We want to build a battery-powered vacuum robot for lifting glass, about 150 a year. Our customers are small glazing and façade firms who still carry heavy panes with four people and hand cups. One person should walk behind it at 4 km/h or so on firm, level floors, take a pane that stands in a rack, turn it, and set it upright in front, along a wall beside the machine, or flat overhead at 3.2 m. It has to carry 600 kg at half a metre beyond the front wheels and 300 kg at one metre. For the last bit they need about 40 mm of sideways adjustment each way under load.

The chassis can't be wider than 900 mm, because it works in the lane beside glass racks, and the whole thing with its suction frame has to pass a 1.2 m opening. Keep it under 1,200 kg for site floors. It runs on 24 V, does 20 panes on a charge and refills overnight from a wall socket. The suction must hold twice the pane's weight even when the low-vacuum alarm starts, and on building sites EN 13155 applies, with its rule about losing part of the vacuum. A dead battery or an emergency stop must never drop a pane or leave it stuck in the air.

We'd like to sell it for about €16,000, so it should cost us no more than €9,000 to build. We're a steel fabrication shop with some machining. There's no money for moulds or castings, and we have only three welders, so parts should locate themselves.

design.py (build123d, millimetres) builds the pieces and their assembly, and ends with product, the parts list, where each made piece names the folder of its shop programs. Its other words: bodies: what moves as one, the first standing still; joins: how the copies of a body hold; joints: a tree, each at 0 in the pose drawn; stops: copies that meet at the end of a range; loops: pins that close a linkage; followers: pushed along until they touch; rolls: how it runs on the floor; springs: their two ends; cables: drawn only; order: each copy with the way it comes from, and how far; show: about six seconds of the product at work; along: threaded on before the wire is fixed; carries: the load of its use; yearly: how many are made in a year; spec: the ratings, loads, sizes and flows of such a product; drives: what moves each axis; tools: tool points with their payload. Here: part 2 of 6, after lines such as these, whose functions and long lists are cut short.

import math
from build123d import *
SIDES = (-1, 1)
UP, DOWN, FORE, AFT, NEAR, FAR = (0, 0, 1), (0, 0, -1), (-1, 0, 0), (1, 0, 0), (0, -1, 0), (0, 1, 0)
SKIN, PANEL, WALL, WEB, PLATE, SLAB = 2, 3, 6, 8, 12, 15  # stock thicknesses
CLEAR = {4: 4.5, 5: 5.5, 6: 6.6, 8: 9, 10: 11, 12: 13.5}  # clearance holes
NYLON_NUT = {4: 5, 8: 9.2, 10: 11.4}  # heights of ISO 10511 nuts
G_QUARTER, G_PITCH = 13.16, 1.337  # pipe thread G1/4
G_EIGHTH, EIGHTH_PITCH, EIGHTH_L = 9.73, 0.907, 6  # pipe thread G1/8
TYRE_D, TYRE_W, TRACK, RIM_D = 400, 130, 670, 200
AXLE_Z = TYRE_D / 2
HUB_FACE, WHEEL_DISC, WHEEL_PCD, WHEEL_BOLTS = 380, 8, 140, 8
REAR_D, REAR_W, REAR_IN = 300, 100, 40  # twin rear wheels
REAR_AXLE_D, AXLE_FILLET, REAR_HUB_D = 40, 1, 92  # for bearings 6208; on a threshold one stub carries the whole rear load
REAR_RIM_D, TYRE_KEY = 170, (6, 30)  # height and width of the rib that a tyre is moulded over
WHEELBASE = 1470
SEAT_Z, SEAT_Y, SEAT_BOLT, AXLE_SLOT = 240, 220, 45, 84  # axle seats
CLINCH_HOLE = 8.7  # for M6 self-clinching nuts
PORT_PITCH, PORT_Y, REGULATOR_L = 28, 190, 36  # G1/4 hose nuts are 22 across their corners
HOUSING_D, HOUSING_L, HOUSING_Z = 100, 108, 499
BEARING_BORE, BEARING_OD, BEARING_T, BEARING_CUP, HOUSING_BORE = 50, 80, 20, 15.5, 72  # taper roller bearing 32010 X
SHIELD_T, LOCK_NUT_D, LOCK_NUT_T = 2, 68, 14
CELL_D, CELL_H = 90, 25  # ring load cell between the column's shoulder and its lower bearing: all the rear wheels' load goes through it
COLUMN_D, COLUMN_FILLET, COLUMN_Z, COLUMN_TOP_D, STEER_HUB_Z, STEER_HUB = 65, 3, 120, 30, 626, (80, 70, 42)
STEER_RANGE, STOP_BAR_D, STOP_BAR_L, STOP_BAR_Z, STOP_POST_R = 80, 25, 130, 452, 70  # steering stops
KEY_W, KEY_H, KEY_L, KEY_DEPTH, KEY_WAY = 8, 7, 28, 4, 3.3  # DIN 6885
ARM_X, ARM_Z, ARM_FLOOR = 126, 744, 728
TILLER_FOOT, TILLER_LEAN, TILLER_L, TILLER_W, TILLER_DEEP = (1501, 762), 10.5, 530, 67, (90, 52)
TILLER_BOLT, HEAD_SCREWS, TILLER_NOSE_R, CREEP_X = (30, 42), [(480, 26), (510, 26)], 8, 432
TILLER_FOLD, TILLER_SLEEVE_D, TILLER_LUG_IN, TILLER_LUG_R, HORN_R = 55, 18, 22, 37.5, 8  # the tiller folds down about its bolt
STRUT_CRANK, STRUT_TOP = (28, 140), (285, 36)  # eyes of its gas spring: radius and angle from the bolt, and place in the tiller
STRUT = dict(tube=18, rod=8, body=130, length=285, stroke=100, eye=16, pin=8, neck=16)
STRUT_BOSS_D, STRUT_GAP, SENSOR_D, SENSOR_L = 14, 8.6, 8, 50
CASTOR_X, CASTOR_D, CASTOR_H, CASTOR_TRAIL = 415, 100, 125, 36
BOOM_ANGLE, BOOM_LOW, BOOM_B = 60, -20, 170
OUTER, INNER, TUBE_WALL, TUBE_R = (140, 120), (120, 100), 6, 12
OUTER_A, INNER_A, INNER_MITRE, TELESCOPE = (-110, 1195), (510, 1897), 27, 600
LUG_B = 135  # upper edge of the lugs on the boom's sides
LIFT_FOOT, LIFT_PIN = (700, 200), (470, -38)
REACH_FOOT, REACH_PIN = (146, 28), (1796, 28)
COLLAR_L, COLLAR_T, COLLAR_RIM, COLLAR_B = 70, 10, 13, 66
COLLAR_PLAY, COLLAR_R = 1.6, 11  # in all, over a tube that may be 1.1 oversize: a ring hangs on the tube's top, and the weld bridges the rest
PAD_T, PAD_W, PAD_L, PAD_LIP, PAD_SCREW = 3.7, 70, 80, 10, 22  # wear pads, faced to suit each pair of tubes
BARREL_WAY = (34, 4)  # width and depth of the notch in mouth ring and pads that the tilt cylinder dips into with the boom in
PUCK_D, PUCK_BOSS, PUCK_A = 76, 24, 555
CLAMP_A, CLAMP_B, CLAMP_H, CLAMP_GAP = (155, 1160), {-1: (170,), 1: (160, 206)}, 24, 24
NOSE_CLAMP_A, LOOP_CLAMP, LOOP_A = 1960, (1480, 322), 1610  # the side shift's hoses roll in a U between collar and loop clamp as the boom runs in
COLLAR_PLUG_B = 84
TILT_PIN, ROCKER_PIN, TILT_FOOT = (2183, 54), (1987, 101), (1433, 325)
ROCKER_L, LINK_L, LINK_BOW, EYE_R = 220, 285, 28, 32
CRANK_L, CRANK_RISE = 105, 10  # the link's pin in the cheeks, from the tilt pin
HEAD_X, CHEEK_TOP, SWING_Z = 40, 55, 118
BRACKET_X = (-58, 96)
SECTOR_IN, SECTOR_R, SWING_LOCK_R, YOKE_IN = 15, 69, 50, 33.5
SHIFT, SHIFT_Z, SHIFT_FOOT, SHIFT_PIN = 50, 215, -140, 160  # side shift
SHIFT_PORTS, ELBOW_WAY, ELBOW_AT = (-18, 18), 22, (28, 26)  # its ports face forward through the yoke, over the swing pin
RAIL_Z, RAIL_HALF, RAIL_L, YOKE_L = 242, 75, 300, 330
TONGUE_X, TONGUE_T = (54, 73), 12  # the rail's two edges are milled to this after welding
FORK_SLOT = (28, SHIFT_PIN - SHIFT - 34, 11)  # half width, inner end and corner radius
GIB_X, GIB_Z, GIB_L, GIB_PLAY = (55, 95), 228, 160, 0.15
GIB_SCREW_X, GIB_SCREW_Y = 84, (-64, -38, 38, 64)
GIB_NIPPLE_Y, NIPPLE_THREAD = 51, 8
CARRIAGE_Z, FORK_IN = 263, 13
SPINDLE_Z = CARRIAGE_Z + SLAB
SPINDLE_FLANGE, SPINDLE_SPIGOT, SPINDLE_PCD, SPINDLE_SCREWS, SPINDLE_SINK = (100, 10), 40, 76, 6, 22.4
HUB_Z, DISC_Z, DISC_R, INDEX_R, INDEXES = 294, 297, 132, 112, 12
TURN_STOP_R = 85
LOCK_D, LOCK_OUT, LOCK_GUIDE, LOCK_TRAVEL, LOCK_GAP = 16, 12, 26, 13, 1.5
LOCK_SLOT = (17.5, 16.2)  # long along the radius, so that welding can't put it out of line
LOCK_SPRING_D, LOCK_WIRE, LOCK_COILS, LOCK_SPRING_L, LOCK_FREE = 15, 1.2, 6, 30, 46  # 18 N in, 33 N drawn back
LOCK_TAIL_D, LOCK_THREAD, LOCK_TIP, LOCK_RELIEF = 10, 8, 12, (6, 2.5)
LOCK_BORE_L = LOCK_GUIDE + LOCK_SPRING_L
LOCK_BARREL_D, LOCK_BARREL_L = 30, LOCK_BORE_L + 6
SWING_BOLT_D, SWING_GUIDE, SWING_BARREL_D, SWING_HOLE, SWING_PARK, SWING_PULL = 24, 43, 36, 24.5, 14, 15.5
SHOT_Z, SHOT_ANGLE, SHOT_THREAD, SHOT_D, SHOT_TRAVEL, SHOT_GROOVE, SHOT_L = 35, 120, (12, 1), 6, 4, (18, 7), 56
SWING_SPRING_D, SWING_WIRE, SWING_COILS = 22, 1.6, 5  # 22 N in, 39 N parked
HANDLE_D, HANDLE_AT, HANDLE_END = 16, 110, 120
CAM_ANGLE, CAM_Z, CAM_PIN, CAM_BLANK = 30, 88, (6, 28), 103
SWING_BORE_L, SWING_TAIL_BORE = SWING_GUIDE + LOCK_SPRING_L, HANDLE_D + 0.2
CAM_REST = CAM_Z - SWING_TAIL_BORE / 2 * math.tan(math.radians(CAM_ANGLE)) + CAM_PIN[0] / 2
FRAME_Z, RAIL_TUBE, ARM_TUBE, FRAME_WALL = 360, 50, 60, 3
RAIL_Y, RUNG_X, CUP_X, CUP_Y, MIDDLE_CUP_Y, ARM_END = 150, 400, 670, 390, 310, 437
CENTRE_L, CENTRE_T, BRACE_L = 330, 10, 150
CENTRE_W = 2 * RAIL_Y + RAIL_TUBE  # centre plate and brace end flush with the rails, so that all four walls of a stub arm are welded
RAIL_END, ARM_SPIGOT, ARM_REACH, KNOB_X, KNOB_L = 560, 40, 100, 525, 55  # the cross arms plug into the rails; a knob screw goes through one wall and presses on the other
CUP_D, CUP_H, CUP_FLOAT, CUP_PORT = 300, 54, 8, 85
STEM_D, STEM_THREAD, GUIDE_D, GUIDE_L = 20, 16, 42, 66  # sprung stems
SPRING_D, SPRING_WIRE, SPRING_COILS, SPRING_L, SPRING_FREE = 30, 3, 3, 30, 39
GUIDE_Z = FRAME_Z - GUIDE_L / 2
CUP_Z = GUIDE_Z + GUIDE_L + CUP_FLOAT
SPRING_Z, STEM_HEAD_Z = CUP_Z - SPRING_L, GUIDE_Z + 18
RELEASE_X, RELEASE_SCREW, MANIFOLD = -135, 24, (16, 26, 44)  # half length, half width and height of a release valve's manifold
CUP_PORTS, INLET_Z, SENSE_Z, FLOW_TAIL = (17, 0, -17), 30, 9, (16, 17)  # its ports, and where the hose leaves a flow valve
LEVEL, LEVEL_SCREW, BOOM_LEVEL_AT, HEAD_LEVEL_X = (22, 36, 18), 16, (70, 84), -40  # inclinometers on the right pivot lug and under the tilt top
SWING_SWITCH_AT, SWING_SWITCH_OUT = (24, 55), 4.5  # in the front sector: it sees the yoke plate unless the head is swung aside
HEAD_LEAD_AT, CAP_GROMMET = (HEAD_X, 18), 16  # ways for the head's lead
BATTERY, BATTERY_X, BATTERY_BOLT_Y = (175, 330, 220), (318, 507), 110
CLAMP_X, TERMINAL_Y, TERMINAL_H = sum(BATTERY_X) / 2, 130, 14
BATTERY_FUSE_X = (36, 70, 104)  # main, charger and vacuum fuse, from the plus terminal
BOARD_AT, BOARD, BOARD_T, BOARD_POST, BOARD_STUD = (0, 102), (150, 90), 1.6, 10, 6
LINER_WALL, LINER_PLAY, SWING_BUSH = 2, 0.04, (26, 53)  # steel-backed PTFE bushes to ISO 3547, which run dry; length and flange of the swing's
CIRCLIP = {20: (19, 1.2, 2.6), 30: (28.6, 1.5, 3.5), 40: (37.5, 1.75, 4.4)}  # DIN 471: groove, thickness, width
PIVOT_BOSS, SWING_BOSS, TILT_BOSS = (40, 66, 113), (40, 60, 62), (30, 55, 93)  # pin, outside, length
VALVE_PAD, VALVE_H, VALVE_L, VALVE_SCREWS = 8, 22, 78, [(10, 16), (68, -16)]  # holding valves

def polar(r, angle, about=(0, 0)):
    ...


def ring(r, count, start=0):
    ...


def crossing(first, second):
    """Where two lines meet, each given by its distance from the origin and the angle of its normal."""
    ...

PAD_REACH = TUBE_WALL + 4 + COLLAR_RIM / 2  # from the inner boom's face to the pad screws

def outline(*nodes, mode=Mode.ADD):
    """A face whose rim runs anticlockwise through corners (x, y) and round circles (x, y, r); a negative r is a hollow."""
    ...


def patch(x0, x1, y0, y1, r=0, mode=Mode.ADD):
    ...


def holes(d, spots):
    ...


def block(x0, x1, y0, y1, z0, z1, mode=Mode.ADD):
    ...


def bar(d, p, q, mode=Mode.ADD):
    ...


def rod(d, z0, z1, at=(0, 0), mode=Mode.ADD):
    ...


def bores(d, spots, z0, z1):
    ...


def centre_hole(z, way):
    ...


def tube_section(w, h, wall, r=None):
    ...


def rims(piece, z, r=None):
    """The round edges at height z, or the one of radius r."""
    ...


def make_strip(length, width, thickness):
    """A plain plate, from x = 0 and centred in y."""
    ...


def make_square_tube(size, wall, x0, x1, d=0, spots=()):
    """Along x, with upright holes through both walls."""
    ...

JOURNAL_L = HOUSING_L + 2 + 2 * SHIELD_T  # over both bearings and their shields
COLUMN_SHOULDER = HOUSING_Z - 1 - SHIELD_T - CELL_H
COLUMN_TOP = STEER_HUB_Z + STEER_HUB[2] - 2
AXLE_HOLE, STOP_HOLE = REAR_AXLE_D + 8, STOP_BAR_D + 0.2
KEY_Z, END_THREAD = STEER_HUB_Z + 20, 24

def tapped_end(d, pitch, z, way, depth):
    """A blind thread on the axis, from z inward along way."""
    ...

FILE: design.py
def make_steering_column():
    with BuildPart() as column:
        rod(COLUMN_D, COLUMN_Z, COLUMN_SHOULDER)
        rod(BEARING_BORE, COLUMN_SHOULDER, STEER_HUB_Z)  # threaded M50 x 1.5 at its top; the nut leaves 0.05 of end float, so that the load cell feels no preload
        fillet(rims(column, COLUMN_SHOULDER, BEARING_BORE / 2), COLUMN_FILLET)
        rod(COLUMN_TOP_D - 0.02, STEER_HUB_Z, COLUMN_TOP)
        chamfer(rims(column, COLUMN_Z) + rims(column, COLUMN_TOP) + rims(column, STEER_HUB_Z, BEARING_BORE / 2), 1)
        tapped_end(12, 1.75, COLUMN_TOP, -1, END_THREAD)
        bar(AXLE_HOLE, (0, -COLUMN_D, REAR_D / 2), (0, COLUMN_D, REAR_D / 2), Mode.SUBTRACT)
        bar(STOP_HOLE, (0, -COLUMN_D, STOP_BAR_Z), (0, COLUMN_D, STOP_BAR_Z), Mode.SUBTRACT)
        with BuildSketch(Plane.YZ.offset(COLUMN_TOP_D / 2 - KEY_DEPTH)):
            with Locations((0, KEY_Z)):
                SlotOverall(KEY_L, KEY_W, rotation=90)
        extrude(amount=KEY_H, mode=Mode.SUBTRACT)
    return column.part


def make_stop_bar():
    with BuildPart() as stop:
        rod(STOP_BAR_D, 0, STOP_BAR_L)
    return stop.part


REAR_AXLE_END = REAR_IN + REAR_W + 0.5


def make_rear_axle():
    with BuildPart() as axle:
        rod(AXLE_HOLE - 0.1, -REAR_IN + 0.2, REAR_IN - 0.2)
        rod(REAR_AXLE_D - 0.04, -REAR_AXLE_END, REAR_AXLE_END)
        fillet([edge for s in SIDES for edge in rims(axle, s * (REAR_IN - 0.2), (REAR_AXLE_D - 0.04) / 2)], AXLE_FILLET)
        chamfer(rims(axle, REAR_AXLE_END) + rims(axle, -REAR_AXLE_END), 1)
        for s in SIDES:
            tapped_end(10, 1.5, s * REAR_AXLE_END, -s, END_THREAD)
    return axle.part


WHEEL_CAP_H = 30


def make_wheel_cap():
    with BuildPart() as cap:
        with BuildSketch(Plane.XZ):
            outline((CLEAR[10] / 2, 0), (55, 0), (35, 10, 20), (CLEAR[10] / 2, WHEEL_CAP_H))
        revolve(axis=Axis.Z)
    return cap.part


def make_steering_hub():
    with BuildPart() as hub:
        Box(*STEER_HUB, align=(Align.CENTER, Align.CENTER, Align.MIN))
        bores(COLUMN_TOP_D, [(0, 0)], 0, STEER_HUB[2])
        block(0, COLUMN_TOP_D / 2 + KEY_WAY, -KEY_W / 2, KEY_W / 2, 0, STEER_HUB[2], Mode.SUBTRACT)
    return hub.part


def make_steering_cheek():
    half, step = STEER_HUB[0] / 2, STEER_HUB_Z + STEER_HUB[2]
    with BuildPart() as cheek:
        with BuildSketch():
            outline((-half, STEER_HUB_Z), (half + 4, STEER_HUB_Z), (half + 4, step), (ARM_X - 4, step + 4, 4), (ARM_X - 4, ARM_Z - 4, 4), (70 - half, ARM_Z - 70, 70))
        extrude(amount=WEB)
    return cheek.part


def make_steering_top():
    with BuildPart() as top:
        with BuildSketch():
            patch(24, ARM_X - 2, -STEER_HUB[1] / 2, STEER_HUB[1] / 2)
            holes(24, [(TILLER_LEAD_X, 0)])
            holes(SENSOR_D, [(SENSOR_AT[0], 0)])  # M8 x 1
        extrude(amount=WEB)
    return top.part


# Tiller: x along it from its foot, z from its front face to the rear
def on_tiller(x, z):
    """A point of the upright tiller, from the steering axis and the floor."""
    return polar(z, -TILLER_LEAN, polar(x, 90 - TILLER_LEAN, (TILLER_FOOT[0] - WHEELBASE, TILLER_FOOT[1])))


TILLER_TAPER = math.degrees(math.atan((TILLER_DEEP[0] - TILLER_DEEP[1]) / TILLER_L))
TILLER_BACK = (14, TILLER_DEEP[0] - PANEL - 1.5)  # lower inner edge of the back
TILLER_PIVOT, STRUT_FOOT = on_tiller(*TILLER_BOLT), polar(*STRUT_CRANK, TILLER_BOLT)
SENSOR_AT, TILLER_LEAD_X = on_tiller(TILLER_NOSE_R - 3, PANEL / 2), 60  # the sensor sees the front's lower edge while the tiller is upright


def make_tiller_lug():
    """Its horn stops the tiller's back when upright, and its front when folded down."""
    back = (Vector(TILLER_BACK) - Vector(TILLER_BOLT)).dot(Vector(polar(1, 90 - TILLER_TAPER)))
    u, w = crossing((TILLER_BOLT[1] - PANEL - HORN_R, TILLER_FOLD - 90), (back - HORN_R, 90 - TILLER_TAPER))
    (x, z), horn = TILLER_PIVOT, on_tiller(TILLER_BOLT[0] + u, TILLER_BOLT[1] + w)
    with BuildPart() as lug:
        with BuildSketch():
            outline((x - 46, ARM_FLOOR), (x - 2, ARM_FLOOR), (x - 4, z - 42), (x, z, TILLER_LUG_R), (*horn, HORN_R), (x, z, TILLER_LUG_R))
            holes(TILLER_SLEEVE_D + 0.1, [TILLER_PIVOT])
            holes(STRUT["pin"] + 0.1, [on_tiller(*STRUT_FOOT)])
        extrude(amount=WEB)
    return lug.part


def make_tiller_sleeve():  # clamped between the tiller's sides; it turns greased in the lugs
    return make_washer(CLEAR[10], TILLER_SLEEVE_D, TILLER_W - 2 * PANEL)


def make_lug_boss():  # keeps the gas spring's lower eye in the middle
    return make_washer(CLEAR[8], STRUT_BOSS_D, TILLER_LUG_IN - STRUT_GAP / 2)


def make_tiller_boss():  # keeps its upper eye in the middle
    return make_washer(CLEAR[8], STRUT_BOSS_D, TILLER_W / 2 - PANEL - STRUT_GAP / 2)


def make_tiller_side():
    with BuildPart() as side:
        with BuildSketch():
            outline((TILLER_NOSE_R, TILLER_NOSE_R, TILLER_NOSE_R), (TILLER_L, 0), (TILLER_L, TILLER_DEEP[1]), (12, TILLER_DEEP[0] - 12, 12))
            holes(CLEAR[10], [TILLER_BOLT])
            holes(STRUT["pin"] + 0.2, [STRUT_TOP])
            holes(CLEAR[6], HEAD_SCREWS)
        extrude(amount=PANEL)
    return side.part


def make_tiller_front():
    with BuildPart() as front:
        with BuildSketch():
            patch(TILLER_NOSE_R, TILLER_L, PANEL - TILLER_W / 2, TILLER_W / 2 - PANEL)
            holes(22.3, [(CREEP_X, 0)])
        extrude(amount=PANEL)
    return front.part


def make_tiller_back():
    return make_strip(TILLER_L - TILLER_BACK[0], TILLER_W - 2 * PANEL, PANEL)


# Boom: x is a, y is b
CLAMP_SPOTS, CLAMP_FACE = [(s, b) for s in SIDES for b in CLAMP_B[s]], OUTER[1] / 2 + PLATE
NOSE_CLAMPS = [*[(NOSE_CLAMP_A, b) for b in CLAMP_B[1]], LOOP_CLAMP]


def make_outer_boom():
    with BuildPart() as boom:
        with BuildSketch(Plane.YZ.offset(OUTER_A[0])):
            tube_section(*OUTER, TUBE_WALL, TUBE_R)
        extrude(amount=OUTER_A[1] - OUTER_A[0])
    return boom.part


def make_boom_cap():  # keeps fingers from the inner boom's tail
    with BuildPart() as cap:
        with BuildSketch():
            RectangleRounded(OUTER[0] - 4, OUTER[1] - 4, TUBE_R - 2)
            holes(8, [(TUBE_WALL + 4 - OUTER[0] / 2, 0)])  # drain
            holes(CAP_GROMMET, [(0, 0)])
        extrude(amount=PANEL)
    return cap.part


def make_tapped_pad(length, width, thickness, d, spots):
    """Welded on where a tube's wall is too thin for a thread."""
    with BuildPart() as pad:
        with BuildSketch():
            RectangleRounded(length, width, 4)
            holes(d, spots)
        extrude(amount=thickness)
    return pad.part


def make_clamp_pad():
    return make_tapped_pad(40, 36, PLATE, 6, [(0, 0)])


def make_inner_boom():
    with BuildPart() as boom:
        with BuildSketch(Plane.YZ.offset(INNER_A[0])):
            tube_section(*INNER, TUBE_WALL, TUBE_R)
        extrude(amount=INNER_A[1] - INNER_A[0] + 40)
        split(bisect_by=Plane(origin=(INNER_A[1], 0, 0), z_dir=(*polar(-1, INNER_MITRE), 0)))  # clears the rocker
        bores(PUCK_BOSS, [(PUCK_A, 0)], -INNER[1], INNER[1])
        bar(PUCK_BOSS, (PUCK_A, -INNER[0], 0), (PUCK_A, INNER[0], 0), Mode.SUBTRACT)
    return boom.part


def make_nose_cap():  # keeps the inner boom's mouth square under the twist of a swung pane
    with BuildPart() as cap:
        with BuildSketch():
            RectangleRounded(round(INNER[0] / math.cos(math.radians(INNER_MITRE))) - 4, INNER[1] - 4, TUBE_R - 2)
            holes(CAP_GROMMET, [(0, 0)])
        extrude(amount=PANEL)
    return cap.part


def make_pivot_lug():
    with BuildPart() as lug:
        with BuildSketch():
            outline((OUTER_A[0] + 8, LUG_B), (OUTER_A[0] + 18, 55, 10), (0, 0, 76), (*REACH_FOOT, 38), (200, LUG_B))
            holes(40, [(0, 0)])
            holes(30, [REACH_FOOT])
            holes(5, [(BOOM_LEVEL_AT[0] + s * LEVEL_SCREW, BOOM_LEVEL_AT[1]) for s in SIDES])  # for the inclinometer
        extrude(amount=PLATE)
    return lug.part


def make_lift_lug():
    with BuildPart() as lug:
        with BuildSketch():
            outline((392, LUG_B - 10, 10), (*LIFT_PIN, 46), (606, LUG_B - 10, 10))
            holes(30, [LIFT_PIN])
        extrude(amount=PLATE)
    return lug.part


COLLAR_HALF, COLLAR_TOP = OUTER[1] / 2 + COLLAR_RIM, BOOM_B + OUTER[0] / 2 + COLLAR_RIM
COLLAR_GAP = COLLAR_L - 2 * COLLAR_T


def make_collar_ring(tapped):
    with BuildPart() as collar:
        with BuildSketch():
            patch(COLLAR_B - BOOM_B, COLLAR_TOP - BOOM_B, -COLLAR_HALF, COLLAR_HALF, 2)
            with Locations((-COLLAR_PLAY / 2, 0)):
                RectangleRounded(OUTER[0] + COLLAR_PLAY, OUTER[1] + COLLAR_PLAY, COLLAR_R, mode=Mode.SUBTRACT)
            if tapped:  # for the pads
                holes(5, [(s * (INNER[0] / 2 + PAD_REACH), e * PAD_SCREW) for s in SIDES for e in SIDES])
                holes(5, [(e * PAD_SCREW, s * (INNER[1] / 2 + PAD_REACH)) for s in SIDES for e in SIDES])
                with Locations((COLLAR_TOP - BOOM_B, 0)):
                    RectangleRounded(2 * BARREL_WAY[1], BARREL_WAY[0], 2, mode=Mode.SUBTRACT)
        extrude(amount=COLLAR_T)
    return collar.part


def make_collar_side(side):
    with BuildPart() as plate:
        with BuildSketch():
            patch(-COLLAR_GAP / 2, COLLAR_GAP / 2, COLLAR_B + 2, COLLAR_TOP - 2)
            holes(6, [(0, b) for b in (*CLAMP_B[side], COLLAR_PLUG_B)])  # the lowest vents the collar while it is welded
        extrude(amount=WALL)
    return plate.part


def make_collar_strap():
    return make_strip(COLLAR_GAP, 2 * (CLAMP_FACE - WALL), WALL)


def make_mouth_pad():
    top = PAD_REACH + 6
    with BuildPart() as pad:
        with BuildSketch():
            outline((-PAD_L, 0), (PAD_LIP, 0), (PAD_LIP, top), (0, top), (0, PAD_T), (-PAD_L, PAD_T))
        extrude(amount=PAD_W / 2, both=True)
        block(0, PAD_LIP, top - BARREL_WAY[1], top, -BARREL_WAY[0] / 2, BARREL_WAY[0] / 2, Mode.SUBTRACT)
        for s in SIDES:
            bar(CLEAR[5], (0, PAD_REACH - 4 + PAD_T, s * PAD_SCREW), (PAD_LIP, PAD_REACH - 4 + PAD_T, s * PAD_SCREW), Mode.SUBTRACT)
    return pad.part


def make_tail_pad():
    with BuildPart() as pad:
        rod(PUCK_D, 0, PAD_T)
        rod(PUCK_BOSS - 0.1, -TUBE_WALL, 0)
        chamfer(rims(pad, PAD_T) + rims(pad, -TUBE_WALL), 1)
    return pad.part


def make_nose_plate(tapped):
    with BuildPart() as plate:
        with BuildSketch():
            outline((*TILT_PIN, 47), (1830, 300, 46), (1392, 335, 16), (1388, 294, 16), (1772, 232, -44), (1816, 66), (1770, 28, 30))
            holes(30, [TILT_PIN, ROCKER_PIN, REACH_PIN, TILT_FOOT])
            if tapped:  # for the hose clamps
                holes(6, NOSE_CLAMPS)
        extrude(amount=PLATE)
    return plate.part


def make_rocker():
    with BuildPart() as rocker:
        with BuildSketch():
            outline((0, 0, EYE_R + 8), (ROCKER_L, 0, EYE_R - 2))
            holes(TILT_BOSS[1] + 0.4, [(0, 0)])
            holes(30, [(ROCKER_L, 0)])
        extrude(amount=PLATE)
    return rocker.part


def make_tilt_link():
    with BuildPart() as link:
        with BuildSketch():
            SlotArc(Edge.make_three_point_arc((0, 0), (LINK_L / 2, -LINK_BOW), (LINK_L, 0)), 2 * EYE_R)
            holes(30 + 2 * LINER_WALL, [(0, 0), (LINK_L, 0)])
        extrude(amount=SLAB)
    return link.part


# Head
def make_tilt_cheek():
    crank = polar(CRANK_L, CRANK_RISE)
    with BuildPart() as cheek:
        with BuildSketch():
            outline((-8, 0, 52), (*crank, EYE_R), *[(x, CHEEK_TOP) for x in BRACKET_X[::-1]])
            holes(TILT_BOSS[1] + 0.4, [(0, 0)])
            holes(30, [crank])
        extrude(amount=PLATE)
    return cheek.part


BRACKET_HALF, BRACKET_TOP = 47, CHEEK_TOP + SLAB


def make_tilt_top():
    with BuildPart() as top:
        with BuildSketch():
            patch(*BRACKET_X, -BRACKET_HALF, BRACKET_HALF)
            holes(5, [(HEAD_LEVEL_X, s * LEVEL_SCREW) for s in SIDES])  # for the inclinometer
            holes(16, [HEAD_LEAD_AT])
        extrude(amount=SLAB)
    return top.part


def make_swing_sector():
    drop = BRACKET_TOP - SWING_Z
    with BuildPart() as sector:
        with BuildSketch():
            Circle(SECTOR_R)
            patch(-SECTOR_R, SECTOR_R, -2 * SECTOR_R, drop, mode=Mode.SUBTRACT)
            holes(SWING_BOSS[1] + 0.4, [(0, 0)])
            holes(SWING_HOLE, [polar(SWING_LOCK_R, angle) for angle in (0, 90, 180)])
            holes(SENSOR_D, [SWING_SWITCH_AT])  # M8 x 1
        extrude(amount=PLATE)
    return sector.part


def make_yoke_plate():
    neck, under, top = SWING_Z - BRACKET_TOP, 72, RAIL_Z - SWING_Z  # the neck meets the bracket at 90 degrees each way
    with BuildPart() as yoke:
        with BuildSketch():
            outline((0, 0, 45), (neck, BRACKET_HALF), (neck + 2, under), (YOKE_L / 2 - 10, under + 10, 10), (YOKE_L / 2, top),
                    (-YOKE_L / 2, top), (10 - YOKE_L / 2, under + 10, 10), (-neck - 2, under), (-neck, BRACKET_HALF))
            holes(40, [(0, 0)])
            holes(20, [(SHIFT_FOOT, SHIFT_Z - SWING_Z)])
            holes(ELBOW_WAY, [(y, SHIFT_Z - SWING_Z) for y in SHIFT_PORTS])
            holes(SWING_BARREL_D + 0.4, [(0, SWING_LOCK_R)])  # the barrel sits in the rear plate; its bolt goes in through the front one
        extrude(amount=PLATE)
    return yoke.part


def make_shift_rail():
    with BuildPart() as rail:
        with BuildSketch():
            Rectangle(2 * TONGUE_X[0], RAIL_L)
            patch(-FORK_SLOT[0], FORK_SLOT[0], FORK_SLOT[1], RAIL_L, FORK_SLOT[2], Mode.SUBTRACT)
        extrude(amount=SLAB)
        for s in SIDES:
            block(*sorted(s * x for x in TONGUE_X), -RAIL_L / 2, RAIL_L / 2, (SLAB - TONGUE_T) / 2, (SLAB + TONGUE_T) / 2)
    return rail.part


GROOVE_X, GROOVE_Z, GROOVE_HALF = TONGUE_X[1] + GIB_PLAY, RAIL_Z + SLAB / 2, TONGUE_T / 2 + GIB_PLAY


def make_gib():
    with BuildPart() as gib:
        block(*GIB_X, -GIB_L / 2, GIB_L / 2, GIB_Z, CARRIAGE_Z)
        block(0, GROOVE_X, -GIB_L, GIB_L, GROOVE_Z - GROOVE_HALF, GROOVE_Z + GROOVE_HALF, Mode.SUBTRACT)
        bores(CLEAR[10], [(GIB_SCREW_X, y) for y in GIB_SCREW_Y], GIB_Z, CARRIAGE_Z)
        for s in SIDES:  # grease ways, tapped for their nipples
            for d, x in ((5, GROOVE_X), (6, GIB_X[1] - NIPPLE_THREAD)):
                bar(d, (x, s * GIB_NIPPLE_Y, GROOVE_Z), (GIB_X[1], s * GIB_NIPPLE_Y, GROOVE_Z), Mode.SUBTRACT)
    return gib.part


def make_carriage():
    x, y, tongue = GIB_X[1] + 3, GIB_L / 2, SHIFT_PIN + 30
    with BuildPart() as carriage:
        with BuildSketch():
            outline((-x, -y), (x, -y), (x, y), (36, y + 20), (36, tongue), (-36, tongue), (-36, y + 20), (-x, y), (-INDEX_R, 0, 27))
            holes(SPINDLE_SPIGOT + 0.2, [(0, 0)])
            holes(10, [(s * GIB_SCREW_X, y) for s in SIDES for y in GIB_SCREW_Y])
            holes(LOCK_BARREL_D + 0.4, [(-INDEX_R, 0)])
            holes(12, [(TURN_STOP_R, 0)])
        extrude(amount=SLAB)
        with Locations(*[Location((x, y, 0), (180, 0, 0)) for x, y in ring(SPINDLE_PCD / 2, SPINDLE_SCREWS, 30)]):
            CounterSinkHole(CLEAR[10] / 2, SPINDLE_SINK / 2, SLAB, 90)
    return carriage.part


def make_carriage_fork():
    with BuildPart() as fork:
        with BuildSketch():
            outline((0, 0, 22), (26, CARRIAGE_Z - SHIFT_Z), (-26, CARRIAGE_Z - SHIFT_Z))
            holes(20, [(0, 0)])
        extrude(amount=PLATE)
    return fork.part


SPINDLE_SHOULDER = HUB_Z - 1 - SHIELD_T - SPINDLE_Z
SPINDLE_TOP = SPINDLE_SHOULDER + JOURNAL_L + LOCK_NUT_T + 3


def make_spindle():
    with BuildPart() as spindle:
        rod(SPINDLE_SPIGOT, -8, 0)
        rod(BEARING_BORE, 0, SPINDLE_TOP)  # threaded M50 x 1.5 at its top
        rod(SPINDLE_FLANGE[0], 0, SPINDLE_FLANGE[1])
        rod(BEARING_BORE + 8, 0, SPINDLE_SHOULDER)
        chamfer(rims(spindle, -8) + rims(spindle, SPINDLE_TOP), 1)
        centre_hole(SPINDLE_TOP, -1)
        bores(10, ring(SPINDLE_PCD / 2, SPINDLE_SCREWS, 30), 0, SPINDLE_FLANGE[1])
    return spindle.part


def make_bolt_barrel(outside, length, bore, depth, tail):
    with BuildPart() as barrel:
        rod(outside, 0, length)
        bores(bore, [(0, 0)], 0, depth)
        bores(tail, [(0, 0)], 0, length)
        chamfer(rims(barrel, 0) + rims(barrel, length, outside / 2), 0.5)
    return barrel.part


def make_lock_barrel():
    return make_bolt_barrel(LOCK_BARREL_D, LOCK_BARREL_L, LOCK_D, LOCK_BORE_L, LOCK_TAIL_D + 0.2)


def make_swing_blank():
    return make_bolt_barrel(SWING_BARREL_D, CAM_BLANK, SWING_BOLT_D, SWING_BORE_L, SWING_TAIL_BORE)


NOTCH_D = CAM_PIN[0] + 0.5
NOTCH_Z = CAM_REST + SWING_PARK + (NOTCH_D - CAM_PIN[0]) / 2
CAM_FACE = Plane(origin=(0, 0, CAM_Z), x_dir=FAR, z_dir=(math.sin(math.radians(CAM_ANGLE)), 0, math.cos(math.radians(CAM_ANGLE))))


def make_swing_barrel():
    with BuildPart() as barrel:
        add(make_swing_blank())
        bar(NOTCH_D, (-SWING_BARREL_D, 0, NOTCH_Z), (0, 0, NOTCH_Z), Mode.SUBTRACT)
        bar(SHOT_THREAD[0], (0, 0, SHOT_Z), (*polar(SWING_BARREL_D, SHOT_ANGLE), SHOT_Z), Mode.SUBTRACT)
        split(bisect_by=CAM_FACE, keep=Keep.BOTTOM)
    return barrel.part


def make_lock_bolt():
    tip = LOCK_BARREL_L + LOCK_TIP
    with BuildPart() as bolt:
        rod(LOCK_D - 0.08, -LOCK_OUT, LOCK_GUIDE)
        rod(LOCK_TAIL_D + 2.2, LOCK_GUIDE, LOCK_BORE_L - LOCK_TRAVEL)  # stops the pull before the spring is solid
        rod(LOCK_TAIL_D, LOCK_GUIDE, LOCK_BARREL_L)
        rod(LOCK_RELIEF[0], LOCK_BARREL_L, tip)
        rod(LOCK_THREAD, LOCK_BARREL_L + LOCK_RELIEF[1], tip)
        chamfer(rims(bolt, -LOCK_OUT) + rims(bolt, tip), 1)
        centre_hole(tip, -1)
    return bolt.part


def make_swing_bolt():
    with BuildPart() as bolt:
        rod(SWING_BOLT_D - 0.08, -LOCK_OUT, SWING_GUIDE)
        for d, mode in ((SWING_BOLT_D, Mode.SUBTRACT), (SHOT_GROOVE[0], Mode.ADD)):
            rod(d, SHOT_Z - SHOT_GROOVE[1] / 2, SHOT_Z + SHOT_GROOVE[1] / 2, mode=mode)
        rod(HANDLE_D + 2.4, SWING_GUIDE, SWING_BORE_L - SWING_PULL)  # stops the pull before the spring is solid
        rod(HANDLE_D, SWING_GUIDE, HANDLE_END)
        chamfer(rims(bolt, -LOCK_OUT) + rims(bolt, HANDLE_END), 1)
        centre_hole(HANDLE_END, -1)
        for d, z in ((CAM_PIN[0], CAM_REST), (LOCK_THREAD, HANDLE_AT)):
            bar(d, (-HANDLE_D, 0, z), (HANDLE_D, 0, z), Mode.SUBTRACT)
    return bolt.part


# Cup frame
def make_index_disc():
    with BuildPart() as disc:
        with BuildSketch():
            Circle(DISC_R)
            holes(HOUSING_D + 0.4, [(0, 0)])
            with PolarLocations(INDEX_R, INDEXES):
                SlotOverall(*LOCK_SLOT, mode=Mode.SUBTRACT)
            holes(12, [(-TURN_STOP_R, 0)])
        extrude(amount=PLATE)
    return disc.part


def make_centre_plate():
    with BuildPart() as plate:
        with BuildSketch():
            RectangleRounded(CENTRE_L, CENTRE_W, 10)
            holes(HOUSING_D + 0.4, [(0, 0)])
        extrude(amount=CENTRE_T)
    return plate.part


def make_hub_brace():
    with BuildPart() as brace:
        with BuildSketch():
            RectangleRounded(BRACE_L, CENTRE_W, 10)
            holes(HOUSING_D + 0.4, [(0, 0)])
        extrude(amount=WEB)
    return brace.part


RUNG_END, STUB_START = RAIL_Y - RAIL_TUBE / 2, RAIL_Y + RAIL_TUBE / 2
ARM_SPIGOT_X = (RAIL_END - ARM_REACH, CUP_X - ARM_TUBE / 2)


def make_frame_rail():
    with BuildPart() as rail:
        add(make_square_tube(RAIL_TUBE, FRAME_WALL, -RAIL_END, RAIL_END))
        bores(CLEAR[10], [(s * KNOB_X, 0) for s in SIDES], -RAIL_TUBE, 0)
    return rail.part


def make_arm_spigot():
    with BuildPart() as spigot:
        add(make_square_tube(ARM_SPIGOT, FRAME_WALL, *ARM_SPIGOT_X))
        bores(CLEAR[10], [(KNOB_X, 0)], -ARM_SPIGOT, 0)
    return spigot.part


def make_valve_pad():
    return make_tapped_pad(2 * RELEASE_SCREW + 20, 32, WEB, 5, [(s * RELEASE_SCREW, 0) for s in SIDES])


def make_frame_rung():
    return make_square_tube(RAIL_TUBE, FRAME_WALL, -RUNG_END, RUNG_END)


def make_cross_arm():
    return make_square_tube(ARM_TUBE, FRAME_WALL, -ARM_END, ARM_END, GUIDE_D, (-CUP_Y, CUP_Y))


def make_stub_arm():
    return make_square_tube(ARM_TUBE, FRAME_WALL, STUB_START, ARM_END, GUIDE_D, (MIDDLE_CUP_Y,))


def make_stem_guide():
    with BuildPart() as guide:
        rod(GUIDE_D - 0.2, 0, GUIDE_L)
        bores(STEM_D, [(0, 0)], 0, GUIDE_L)
        bores(SPRING_D + 2, [(0, 0)], SPRING_Z - GUIDE_Z, GUIDE_L)
        bores(SPRING_D + 2, [(0, 0)], 0, STEM_HEAD_Z - GUIDE_Z)
        chamfer(rims(guide, 0) + rims(guide, GUIDE_L), 0.5)
    return guide.part


STEM_L, STEM_TIP, STEM_HEAD, STEM_RELIEF = CUP_Z - STEM_HEAD_Z, 20, 10, (STEM_THREAD - 3, 4)
SPANNER = (4.5, 9, 5)  # holes for a pin spanner: size, radius, depth


def make_cup_stem():
    with BuildPart() as stem:
        rod(SPRING_D + 1.6, -STEM_HEAD, 0)
        rod(STEM_D - 0.1, 0, STEM_L)
        rod(STEM_THREAD, STEM_L + STEM_RELIEF[1], STEM_L + STEM_TIP)
        rod(STEM_RELIEF[0], STEM_L, STEM_L + STEM_RELIEF[1])
        chamfer(rims(stem, -STEM_HEAD) + rims(stem, STEM_L + STEM_TIP), 1.5)
        centre_hole(STEM_L + STEM_TIP, -1)
        bores(SPANNER[0], [(s * SPANNER[1], 0) for s in SIDES], -STEM_HEAD, SPANNER[2] - STEM_HEAD)
    return stem.part


def make_coil(d, wire, length):
    return make_washer(d - 2 * wire, d, length)


def make_cup_spring():
    return make_coil(SPRING_D, SPRING_WIRE, SPRING_L)


def make_lock_spring():
    return make_coil(LOCK_SPRING_D, LOCK_WIRE, LOCK_SPRING_L)


def make_swing_spring():
    return make_coil(SWING_SPRING_D, SWING_WIRE, LOCK_SPRING_L)


# Standard parts
HEX = {4: (7, 2.8, 3.2), 8: (13, 5.3, 6.8), 10: (16, 6.4, 8.4), 12: (18, 7.5, 10.8)}  # across flats, head, nut


def hexagon(flats, z0, z1, at=(0, 0)):
    add(Solid.extrude(Pos(*at, z0) * Face(Wire.make_polygon(ring(flats / math.sqrt(3), 6))), (0, 0, z1 - z0)))


def socket(flats, z0, z1):
    add(Solid.extrude(Pos(0, 0, z0) * Face(Wire.make_polygon(ring(flats / math.sqrt(3), 6))), (0, 0, z1 - z0)), mode=Mode.SUBTRACT)


def make_cap_screw(d, length):
    head, key = {3: (5.5, 2.5), 4: (7, 3), 5: (8.5, 4), 6: (10, 5), 8: (13, 6), 10: (16, 8), 12: (18, 10), 20: (30, 17)}[d]
    with BuildPart() as screw:
        rod(head, 0, d)
        chamfer(rims(screw, d), d / 10)
        rod(d, -length, 0)
        socket(key, 0.45 * d, d)
    return screw.part


def make_button_screw(d, length):
    with BuildPart() as screw:
        rod(1.75 * d, 0, 0.55 * d)
        fillet(rims(screw, 0.55 * d), 0.45 * d)
        rod(d, -length, 0)
        socket(0.62 * d, 0.2 * d, d)
    return screw.part

def make_countersunk_screw(d, length):
    with BuildPart() as screw:
        rod(d, -length, 0)
        Cone(d / 2, 1.12 * d, 0.62 * d, align=(Align.CENTER, Align.CENTER, Align.MAX))
        socket(0.6 * d, -0.44 * d, 0)
    return screw.part


def make_hex_bolt(d, length):
    with BuildPart() as bolt:
        hexagon(HEX[d][0], 0, HEX[d][1])
        rod(d, -length, 0)
    return bolt.part


def make_stud(d, length):
    with BuildPart() as stud:
        rod(d, -length, 0)
    return stud.part


def make_dowel(d, length):
    with BuildPart() as dowel:
        rod(d, 0, length)
        chamfer(dowel.edges().filter_by(GeomType.CIRCLE), d / 10)
    return dowel.part


def make_nut(d, flats=None, height=None):
    with BuildPart() as nut:
        hexagon(flats or HEX[d][0], 0, height or HEX[d][2])
        bores(d, [(0, 0)], 0, height or HEX[d][2])
    return nut.part


def make_nylon_nut(d):
    with BuildPart() as nut:
        add(make_nut(d))
        rod(0.94 * HEX[d][0], HEX[d][2], NYLON_NUT[d])
        bores(d, [(0, 0)], 0, NYLON_NUT[d])
    return nut.part


def make_clinch_nut():
    with BuildPart() as nut:
        rod(11, 0, 4)
        rod(CLINCH_HOLE, -0.9, 0)
        bores(6, [(0, 0)], -0.9, 4)
    return nut.part


def make_grease_nipple():  # head to DIN 71412
    with BuildPart() as nipple:
        rod(6, -5.5, 0)
        hexagon(7, 0, 3)
        rod(4.9, 3, 10.5)
        rod(6.5, 6.8, 8)
        bores(2.5, [(0, 0)], -5.5, 3)
    return nipple.part


def make_earth_tag():
    with BuildPart() as tag:
        add(make_washer(6.4, 12, 1))
        block(5, 10, -2, 2, 0, 1)
        bar(4.4, (9, 0, 2.2), (18, 0, 2.2))
    return tag.part


def make_washer(bore, outside, thickness):
    with BuildPart() as washer:
        rod(outside, 0, thickness)
        bores(bore, [(0, 0)], 0, thickness)
    return washer.part


def make_circlip(d):
    groove, thickness, width = CIRCLIP[d]
    return make_washer(groove, groove + 2 * width, thickness)


def make_key():
    with BuildPart() as key:
        with BuildSketch():
            SlotOverall(KEY_L, KEY_W)
        extrude(amount=KEY_H)
    return key.part


def raceway(z):
    return 34 + z / 4


def make_bearing_cup():
    with BuildPart() as cup:
        with BuildSketch(Plane.XZ):
            outline((raceway(0), 0), (BEARING_OD / 2 - 1, 1, 1), (BEARING_OD / 2, BEARING_CUP), (raceway(BEARING_CUP), BEARING_CUP))
        revolve(axis=Axis.Z)
    return cup.part


def make_bearing_cone():
    """The inner ring with its cage of rollers."""
    with BuildPart() as cone:
        with BuildSketch(Plane.XZ):
            outline((BEARING_BORE / 2, 0), (29, 0), (29, 2.5), *[(raceway(z) - 0.04, z) for z in (2.5, 14.5)], (32.5, 16.5), (32.5, BEARING_T), (BEARING_BORE / 2 + 1, BEARING_T - 1, 1))
        revolve(axis=Axis.Z)
    return cone.part


def make_lock_nut():
    with BuildPart() as nut:
        rod(LOCK_NUT_D, 0, LOCK_NUT_T)
        chamfer(rims(nut, LOCK_NUT_T), 2)
        bores(BEARING_BORE, [(0, 0)], 0, LOCK_NUT_T)
        with PolarLocations(LOCK_NUT_D / 2, 4):
            Box(5, 6, 2 * LOCK_NUT_T, mode=Mode.SUBTRACT)
    return nut.part


def make_load_cell():
    bore = BEARING_BORE + 0.2
    with BuildPart() as cell:
        rod(CELL_D, 0, CELL_H)
        bar(10, (0, 0, CELL_H / 2), (0, CELL_D / 2 + 10, CELL_H / 2))  # gland of its lead
        bores(bore, [(0, 0)], 0, CELL_H)
        chamfer(rims(cell, 0, bore / 2), COLUMN_FILLET + 0.2)
    return cell.part


def strut_eye(x):
    rod(STRUT["eye"], -STRUT["rod"] / 2, STRUT["rod"] / 2, (x, 0))
    bores(STRUT["pin"] + 0.1, [(x, 0)], -STRUT["rod"], STRUT["rod"])


def make_strut_tube():
    end = STRUT["neck"] + STRUT["body"]
    with BuildPart() as tube:
        bar(STRUT["tube"], (STRUT["neck"], 0, 0), (end, 0, 0))
        bar(STRUT["rod"] - 1, (0, 0, 0), (STRUT["neck"], 0, 0))
        bar(STRUT["rod"] + 0.1, (STRUT["neck"] + 6, 0, 0), (end, 0, 0), Mode.SUBTRACT)
        strut_eye(0)
    return tube.part


def make_strut_rod():
    with BuildPart() as piston:
        bar(STRUT["rod"], (STRUT["neck"] + 8 + STRUT["stroke"], 0, 0), (STRUT["length"] - STRUT["neck"], 0, 0))
        bar(STRUT["rod"] - 1, (STRUT["length"] - STRUT["neck"], 0, 0), (STRUT["length"], 0, 0))
        strut_eye(STRUT["length"])
    return piston.part


def make_star_knob():
    with BuildPart() as knob:
        rod(10, -KNOB_L, 0)
        rod(18, 0, 12)
        rod(40, 12, 25)
        fillet(rims(knob, 25), 4)
        bores(12, ring(22, 6), 12, 25)
    return knob.part


def make_standoff():
    with BuildPart() as post:
        hexagon(5.5, 0, BOARD_POST)
        rod(3, -BOARD_STUD, 0)
        bores(3, [(0, 0)], 3, BOARD_POST)
    return post.part


# Running gear: z is the axle, pointing outward
def tyre_key(rim_d, middle, mode=Mode.ADD):
    height, width = TYRE_KEY
    with Locations((0, 0, middle)):
        Cylinder(rim_d / 2 + height, width, mode=mode)


def make_front_tyre():
    out, low = (TRACK + TYRE_W) / 2, (TRACK - TYRE_W) / 2
    with BuildPart() as tyre:
        with BuildSketch(Plane.XZ):
            outline((RIM_D / 2, low + 8), (150, low + 30, 30), (TYRE_D / 2 - 22, low + 26, 22), (TYRE_D / 2 - 22, out - 26, 22), (150, out - 30, 30), (RIM_D / 2, out - 8))
        revolve(axis=Axis.Z)
        tyre_key(RIM_D, TRACK / 2, Mode.SUBTRACT)
        for z, start in ((out - 24, 0), (low + 24, 7.5)):  # staggered tread blocks
            with Locations((0, 0, z)), PolarLocations(TYRE_D / 2, 24, start + 3.75):
                Box(22, 15, 66, mode=Mode.SUBTRACT)
    return tyre.part


def make_front_rim():
    out, low = (TRACK + TYRE_W) / 2 - 8, (TRACK - TYRE_W) / 2 + 8
    with BuildPart() as rim:
        rod(RIM_D, low, out)
        tyre_key(RIM_D, TRACK / 2)
        bores(RIM_D - 14, [(0, 0)], low, HUB_FACE)
        bores(RIM_D - 24, [(0, 0)], HUB_FACE + WHEEL_DISC, out)
        bores(70.2, [(0, 0)], low, out)
        bores(CLEAR[10], ring(WHEEL_PCD / 2, WHEEL_BOLTS), low, out)
    return rim.part


def make_half_shaft():
    with BuildPart() as shaft:
        rod(35, 150, HUB_FACE)
        rod(WHEEL_PCD + 26, HUB_FACE - 16, HUB_FACE)
        rod(70, HUB_FACE, HUB_FACE + 16)
        chamfer(rims(shaft, HUB_FACE + 16), 3)
        hexagon(41, HUB_FACE + 16, HUB_FACE + 24)
        bores(22, [(0, 0)], HUB_FACE + 12, HUB_FACE + 24)
        bores(10, ring(WHEEL_PCD / 2, WHEEL_BOLTS), HUB_FACE - 16, HUB_FACE)
    return shaft.part


MOTOR_AT = (135, 55)  # traction motor, from the axle


def make_transaxle():
    mx, mz = MOTOR_AT
    with BuildPart() as axle:
        bar(66, (0, -HUB_FACE + 17, 0), (0, HUB_FACE - 17, 0))
        with BuildSketch(Plane.XZ.offset(70)):  # reduction gears and differential
            outline((0, 0, 66), (mx, mz, 72))
        extrude(amount=75)
        bar(128, (mx, -70, mz), (mx, 120, mz))  # motor
        bar(104, (mx, 120, mz), (mx, 168, mz))  # spring brake and speed sensor
        block(mx - 30, mx + 30, 20, 100, mz + 55, mz + 82)  # terminals
        for s in SIDES:
            bar(80, (0, s * 300, 0), (0, s * (HUB_FACE - 17), 0))  # wheel bearing and lip seal
            block(-60, 60, s * SEAT_Y - 24, s * SEAT_Y + 24, 8, SEAT_Z - AXLE_Z)
            bar(35.1, (0, s * 149, 0), (0, s * HUB_FACE, 0), Mode.SUBTRACT)
            bores(12, [(e * SEAT_BOLT, s * SEAT_Y) for e in SIDES], 0, SEAT_Z - AXLE_Z)
    return axle.part


def make_rear_tyre():
    with BuildPart() as tyre:
        rod(REAR_D, 0, REAR_W)
        fillet(tyre.edges().filter_by(GeomType.CIRCLE), 22)
        bores(REAR_RIM_D, [(0, 0)], 0, REAR_W)
        tyre_key(REAR_RIM_D, REAR_W / 2, Mode.SUBTRACT)
    return tyre.part


def make_rear_centre():
    with BuildPart() as centre:
        rod(REAR_RIM_D, 6, REAR_W - 6)
        tyre_key(REAR_RIM_D, REAR_W / 2)
        for z0, z1 in ((0, 40), (REAR_W - 16, REAR_W)):
            bores(REAR_RIM_D - 14, [(0, 0)], z0, z1)
        rod(REAR_HUB_D, 0, REAR_W)
        bores(REAR_AXLE_D, [(0, 0)], 0, REAR_W)
        chamfer(rims(centre, 0, REAR_AXLE_D / 2), AXLE_FILLET + 0.2)
    return centre.part


def make_castor_head():
    with BuildPart() as head:
        rod(50, -5, 0)
        rod(12, -10, PLATE - 1)
        rod(17, -10.4, -8.4)
    return head.part


def make_castor_fork():
    axle = CASTOR_D / 2 - CASTOR_H
    with BuildPart() as fork:
        with BuildSketch(Plane.XZ):
            outline((-17, -5.2), (CASTOR_TRAIL, axle, 11), (17, -5.2))
        extrude(amount=21, both=True)
        block(-60, 60, -18, 18, -CASTOR_H, -8.2, Mode.SUBTRACT)
        rod(50, -8.2, -5.2)
        bar(8, (CASTOR_TRAIL, -21, axle), (CASTOR_TRAIL, 21, axle))
        for s in SIDES:
            bar(14, (CASTOR_TRAIL, s * 21, axle), (CASTOR_TRAIL, s * 24, axle))
        bores(12.2, [(0, 0)], -9, 0)
    return fork.part


def make_castor_wheel():
    with BuildPart() as wheel:
        rod(CASTOR_D, -16, 16)
        fillet(wheel.edges().filter_by(GeomType.CIRCLE), 6)
        for s in SIDES:
            bores(70, [(0, 0)], s * 9, s * 16)
        rod(20, -17.8, 17.8)
        bores(8.2, [(0, 0)], -18, 18)
    return wheel.part


def make_detent_pin(d, length, knob):
    with BuildPart() as pin:
        rod(d, -length, 0)
        chamfer(rims(pin, -length), 1)
        rod(d + 4, 0, knob)
        rod(d + 10, 0.6 * knob, knob)
    return pin.part


# Cylinders: along x from the foot pin, with the pins along z
def ram_room(ram):
    """Where the oil room begins and ends."""
    start = ram["eye"] / 2 + 20
    return start, start + 0.8 * ram["bore"] + ram["stroke"]


def valve_start(ram):
    return ram_room(ram)[0] + ram.get("seat", 0)


def make_barrel(ram):
    front, r, (start, end) = ram["closed"] - ram["neck"], ram["tube"] / 2, ram_room(ram)
    with BuildPart() as barrel:
        bar(ram["tube"], (ram["eye"] / 2 + 6, 0, 0), (front, 0, 0))
        chamfer(barrel.edges().filter_by(GeomType.CIRCLE), 2)
        bar(0.8 * ram["eye"], (0, 0, 0), (start, 0, 0))
        rod(ram["eye"], -ram["foot"] / 2, ram["foot"] / 2)
        bores(ram["pin"] + 0.1, [(0, 0)], -ram["foot"], ram["foot"])
        with Locations(Rot(ram["side"], 0, 0)):
            if ram["valve"]:  # both oil ports lie under the holding valve, at the foot
                pad, half, far, tapped = (start, valve_start(ram) + VALVE_L), 24, end - 8, [(6, valve_start(ram) + x, z, 11) for x, z in VALVE_SCREWS]
            else:  # both lie in the middle of the yoke
                pad, half, far, tapped = (-SHIFT_FOOT - 30, -SHIFT_FOOT + 30), 11, start + 8, [(G_QUARTER, y - SHIFT_FOOT, 0, WEB) for y in SHIFT_PORTS]
            block(*pad, r - 12, r + VALVE_PAD, -half, half)
            bar(10, (sum(pad) / 2, r + 2.5, 0), (far, r + 2.5, 0))  # transfer pipe to the other end
            bar(18, (far, 0, 0), (far, r + ram.get("elbow", VALVE_PAD), 0))
            if "elbow" in ram:
                bar(18, (far + 14, r + ram["elbow"], 0), (far - 18, r + ram["elbow"], 0))
            for d, x, z, depth in tapped:
                bar(d, (x, r + VALVE_PAD, z), (x, r + VALVE_PAD - depth, z), Mode.SUBTRACT)
        bar(ram["bore"], (start, 0, 0), (end, 0, 0), Mode.SUBTRACT)
        bar(ram["rod"] + 0.1, (end, 0, 0), (front, 0, 0), Mode.SUBTRACT)
    return barrel.part


def make_ram_rod(ram):
    start = ram_room(ram)[0]
    with BuildPart() as piston:
        bar(ram["bore"] - 0.1, (start, 0, 0), (start + 0.8 * ram["bore"], 0, 0))
        bar(ram["rod"], (start, 0, 0), (ram["closed"] - ram["eye"] / 2 - 4, 0, 0))
        bar(min(ram["rod"], ram["tip"] - 4), (start, 0, 0), (ram["closed"], 0, 0))
        if "nut" in ram:  # the eye is screwed on, and locked by a ring nut
            x = ram["closed"] - ram["nut"]
            bar(ram["rod"] + 10, (x, 0, 0), (ram["closed"], 0, 0))
            bar(ram["rod"] + 18, (x, 0, 0), (x + 15, 0, 0))
        rod(ram["eye"], -ram["tip"] / 2, ram["tip"] / 2, (ram["closed"], 0))
        bores(ram["pin"] + 0.1, [(ram["closed"], 0)], -ram["tip"], ram["tip"])
    return piston.part


def make_holding_valve():
    """The counterbalance block that is screwed to a barrel's ports."""
    with BuildPart() as valve:
        block(0, VALVE_L, 0, VALVE_H, -25, 25)
        bar(16, (VALVE_L, VALVE_H / 2, 15), (VALVE_L + 22, VALVE_H / 2, 15))  # cartridge
        for x, z in VALVE_SCREWS:
            bar(CLEAR[6], (x, 0, z), (x, VALVE_H, z), Mode.SUBTRACT)
            bar(11, (x, VALVE_H - 5, z), (x, VALVE_H, z), Mode.SUBTRACT)
    return valve.part


def make_port_elbow():
    out, down = ELBOW_AT
    with BuildPart() as elbow:
        rod(G_QUARTER, -WEB, 0)
        rod(18, 0, out + 7)
        bar(14, (0, 0, out), (down, 0, out))
    return elbow.part


def make_flow_regulator():
    with BuildPart() as regulator:
        rod(G_QUARTER, -WEB, 0)
        hexagon(19, 0, REGULATOR_L)
    return regulator.part


def make_hose_clamp():
    with BuildPart() as clamp:
        with BuildSketch():
            RectangleRounded(46, 44, 4)
            holes(CLEAR[6], [(0, 0)])
        extrude(amount=CLAMP_H)
        for s in SIDES:
            bar(12.4, (-25, s * CLAMP_GAP / 2, CLAMP_H / 2 + 4), (25, s * CLAMP_GAP / 2, CLAMP_H / 2 + 4), Mode.SUBTRACT)
    return clamp.part


def make_lock_lever():
    with BuildPart() as lever:
        rod(LOCK_THREAD, -11, 0)
        rod(10, 0, 72)
        with Locations((0, 0, 80)):
            Sphere(12.5)
    return lever.part


SHOT_NOSE, SHOT_TIP = (SWING_BARREL_D - SWING_BOLT_D) / 2 - 0.5, (SWING_BARREL_D - SHOT_GROOVE[0]) / 2 - 0.3  # from the barrel's side


def make_shot_case():
    with BuildPart() as case:
        rod(SHOT_THREAD[0], -SHOT_NOSE, 0)
        hexagon(22, 0, 8)
        rod(25, 8, SHOT_L)  # coil and position switch
        bores(SHOT_D + 0.1, [(0, 0)], -SHOT_NOSE, 14 + SHOT_TRAVEL)
    return case.part


def make_shot_bolt():
    with BuildPart() as bolt:
        rod(SHOT_D, -SHOT_TIP, 14)
        chamfer(rims(bolt, -SHOT_TIP), 0.3)
    return bolt.part


def make_lock_knob():
    with BuildPart() as knob:
        with Locations((0, 0, 13)):
            Sphere(16)
        split(bisect_by=Plane.XY)
        bores(LOCK_THREAD, [(0, 0)], 0, LOCK_TIP + 3)
    return knob.part


def make_cup_plate():
    with BuildPart() as plate:
        rod(CUP_D - 44, 14, 36)
        bores(CUP_D - 60, [(0, 0)], 14, 24)
        rod(56, 0, 24)
        with BuildSketch(Plane.XZ) as rib:
            outline((20, 4), (CUP_D / 2 - 30, 21), (CUP_D / 2 - 30, 25), (20, 25))
        ribs = extrude(rib.sketch, 5, both=True, mode=Mode.PRIVATE)
        with PolarLocations(0, 6, 30):
            add(ribs)
        rod(18, 2, 24, (CUP_PORT, 0))  # hose fitting with its shut-off valve
        bores(6, [(CUP_PORT, 0)], 2, 36)
        bores(STEM_THREAD, [(0, 0)], 0, STEM_TIP + 6)
    return plate.part


def make_cup_seal():
    r = CUP_D / 2
    with BuildPart() as seal:
        with BuildSketch(Plane.XZ):
            outline((r - 28, 14), (r - 28, 10), (r - 20, 10), (r - 10, 24, 8), (r - 2, 34), (r - 8, 37), (r - 2, CUP_H - 2, 2), (r - 12, CUP_H), (r - 32, 42), (r - 40, 42), (r - 40, 36), (r - 22, 36), (r - 22, 14))
        revolve(axis=Axis.Z)
    return seal.part


RELEASE_PORTS = [*[(G_EIGHTH, (0, y, MANIFOLD[2]), UP) for y in CUP_PORTS], (G_EIGHTH, (0, -MANIFOLD[1], SENSE_Z), NEAR), (G_QUARTER, (0, -MANIFOLD[1], INLET_Z), NEAR)]
PORT_DEPTH = {G_EIGHTH: EIGHTH_L + 1, G_QUARTER: WEB + 1}


def make_flow_valve():
    out, height = FLOW_TAIL
    with BuildPart() as valve:
        rod(G_EIGHTH, -EIGHTH_L, 0)
        rod(14, 0, height + 7)
        bar(9, (0, 0, height), (out, 0, height))
        socket(5, height + 3, height + 7)
    return valve.part


def make_release_valve():
    x, y, z = MANIFOLD
    with BuildPart() as valve:
        block(-34, 34, -16, 16, 0, 6)
        block(-x, x, -y, y, 0, z)
        for d, mouth, out in RELEASE_PORTS:
            bar(d, mouth, Vector(mouth) - Vector(out) * PORT_DEPTH[d], Mode.SUBTRACT)
        bar(22, (0, 0, 24), (0, 62, 24))
        bar(34, (0, 28, 24), (0, 52, 24))  # sleeve of the 3/2 slide valve
        rod(9, 24, 46, (0, 40))  # button that frees the sleeve
        bores(CLEAR[5], [(s * RELEASE_SCREW, 0) for s in SIDES], 0, 6)
    return valve.part


# Tiller head, in the tiller's coordinates
GRIP_AT, THROTTLE_AT = (658, 128), (634, 64)


def tiller_head_profile():
    outline((TILLER_L, 0), (620, 68, 66), (672, 130, 58), (630, 168, 34), (556, 62), (TILLER_L, 56))


def make_tiller_head():
    with BuildPart() as head:
        with BuildSketch(Plane.XZ):
            tiller_head_profile()
        extrude(amount=52, both=True)
        fillet([e for e in head.edges() if abs(e.center().Y) > 51 and e.center().X > TILLER_L + 1], 14)
        block(HEAD_SCREWS[0][0] - 14, TILLER_L, PANEL - TILLER_W / 2, TILLER_W / 2 - PANEL, 7, 44)  # shank
        for x, z in HEAD_SCREWS:
            bar(6, (x, -TILLER_W, z), (x, TILLER_W, z), Mode.SUBTRACT)
    return head.part


def make_belly_button():
    with BuildPart() as button:
        with BuildSketch(Plane.XZ):
            outline((686, 160, 50), (652, 180, 38))
        extrude(amount=36, both=True)
        with BuildSketch(Plane.XZ):
            tiller_head_profile()
        extrude(amount=52, both=True, mode=Mode.SUBTRACT)
    return button.part


def make_tiller_grip():
    with BuildPart() as grip:
        rod(52, 0, 12)
        rod(34, 12, 150)
        fillet(rims(grip, 150), 8)
    return grip.part


def make_throttle():
    with BuildPart() as wheel:
        with BuildSketch():
            outline((0, 0, 24), (-34, 0, 9))
        extrude(amount=30)
        fillet(wheel.faces().sort_by(Axis.Z)[-1].edges(), 5)
    return wheel.part


# Power, vacuum and control units
def make_battery():
    with BuildPart() as battery:
        Box(*BATTERY, align=(Align.CENTER, Align.CENTER, Align.MIN))
        fillet(battery.edges().filter_by(Axis.Z), 8)
        for s in SIDES:
            rod(20, BATTERY[2], BATTERY[2] + TERMINAL_H, (0, s * TERMINAL_Y))
            bores(8, [(0, s * TERMINAL_Y)], BATTERY[2] + 2, BATTERY[2] + TERMINAL_H)  # M8 terminals
    return battery.part


def make_battery_fuse():
    with BuildPart() as fuse:
        block(-11, BATTERY_FUSE_X[-1] + 14, -11, 11, 0, 3)
        for x in BATTERY_FUSE_X:
            block(x - 11, x + 11, -11, 11, 3, 25)
            rod(13, 25, 38, (x, 0))
        bores(CLEAR[8], [(0, 0)], 0, 3)
    return fuse.part
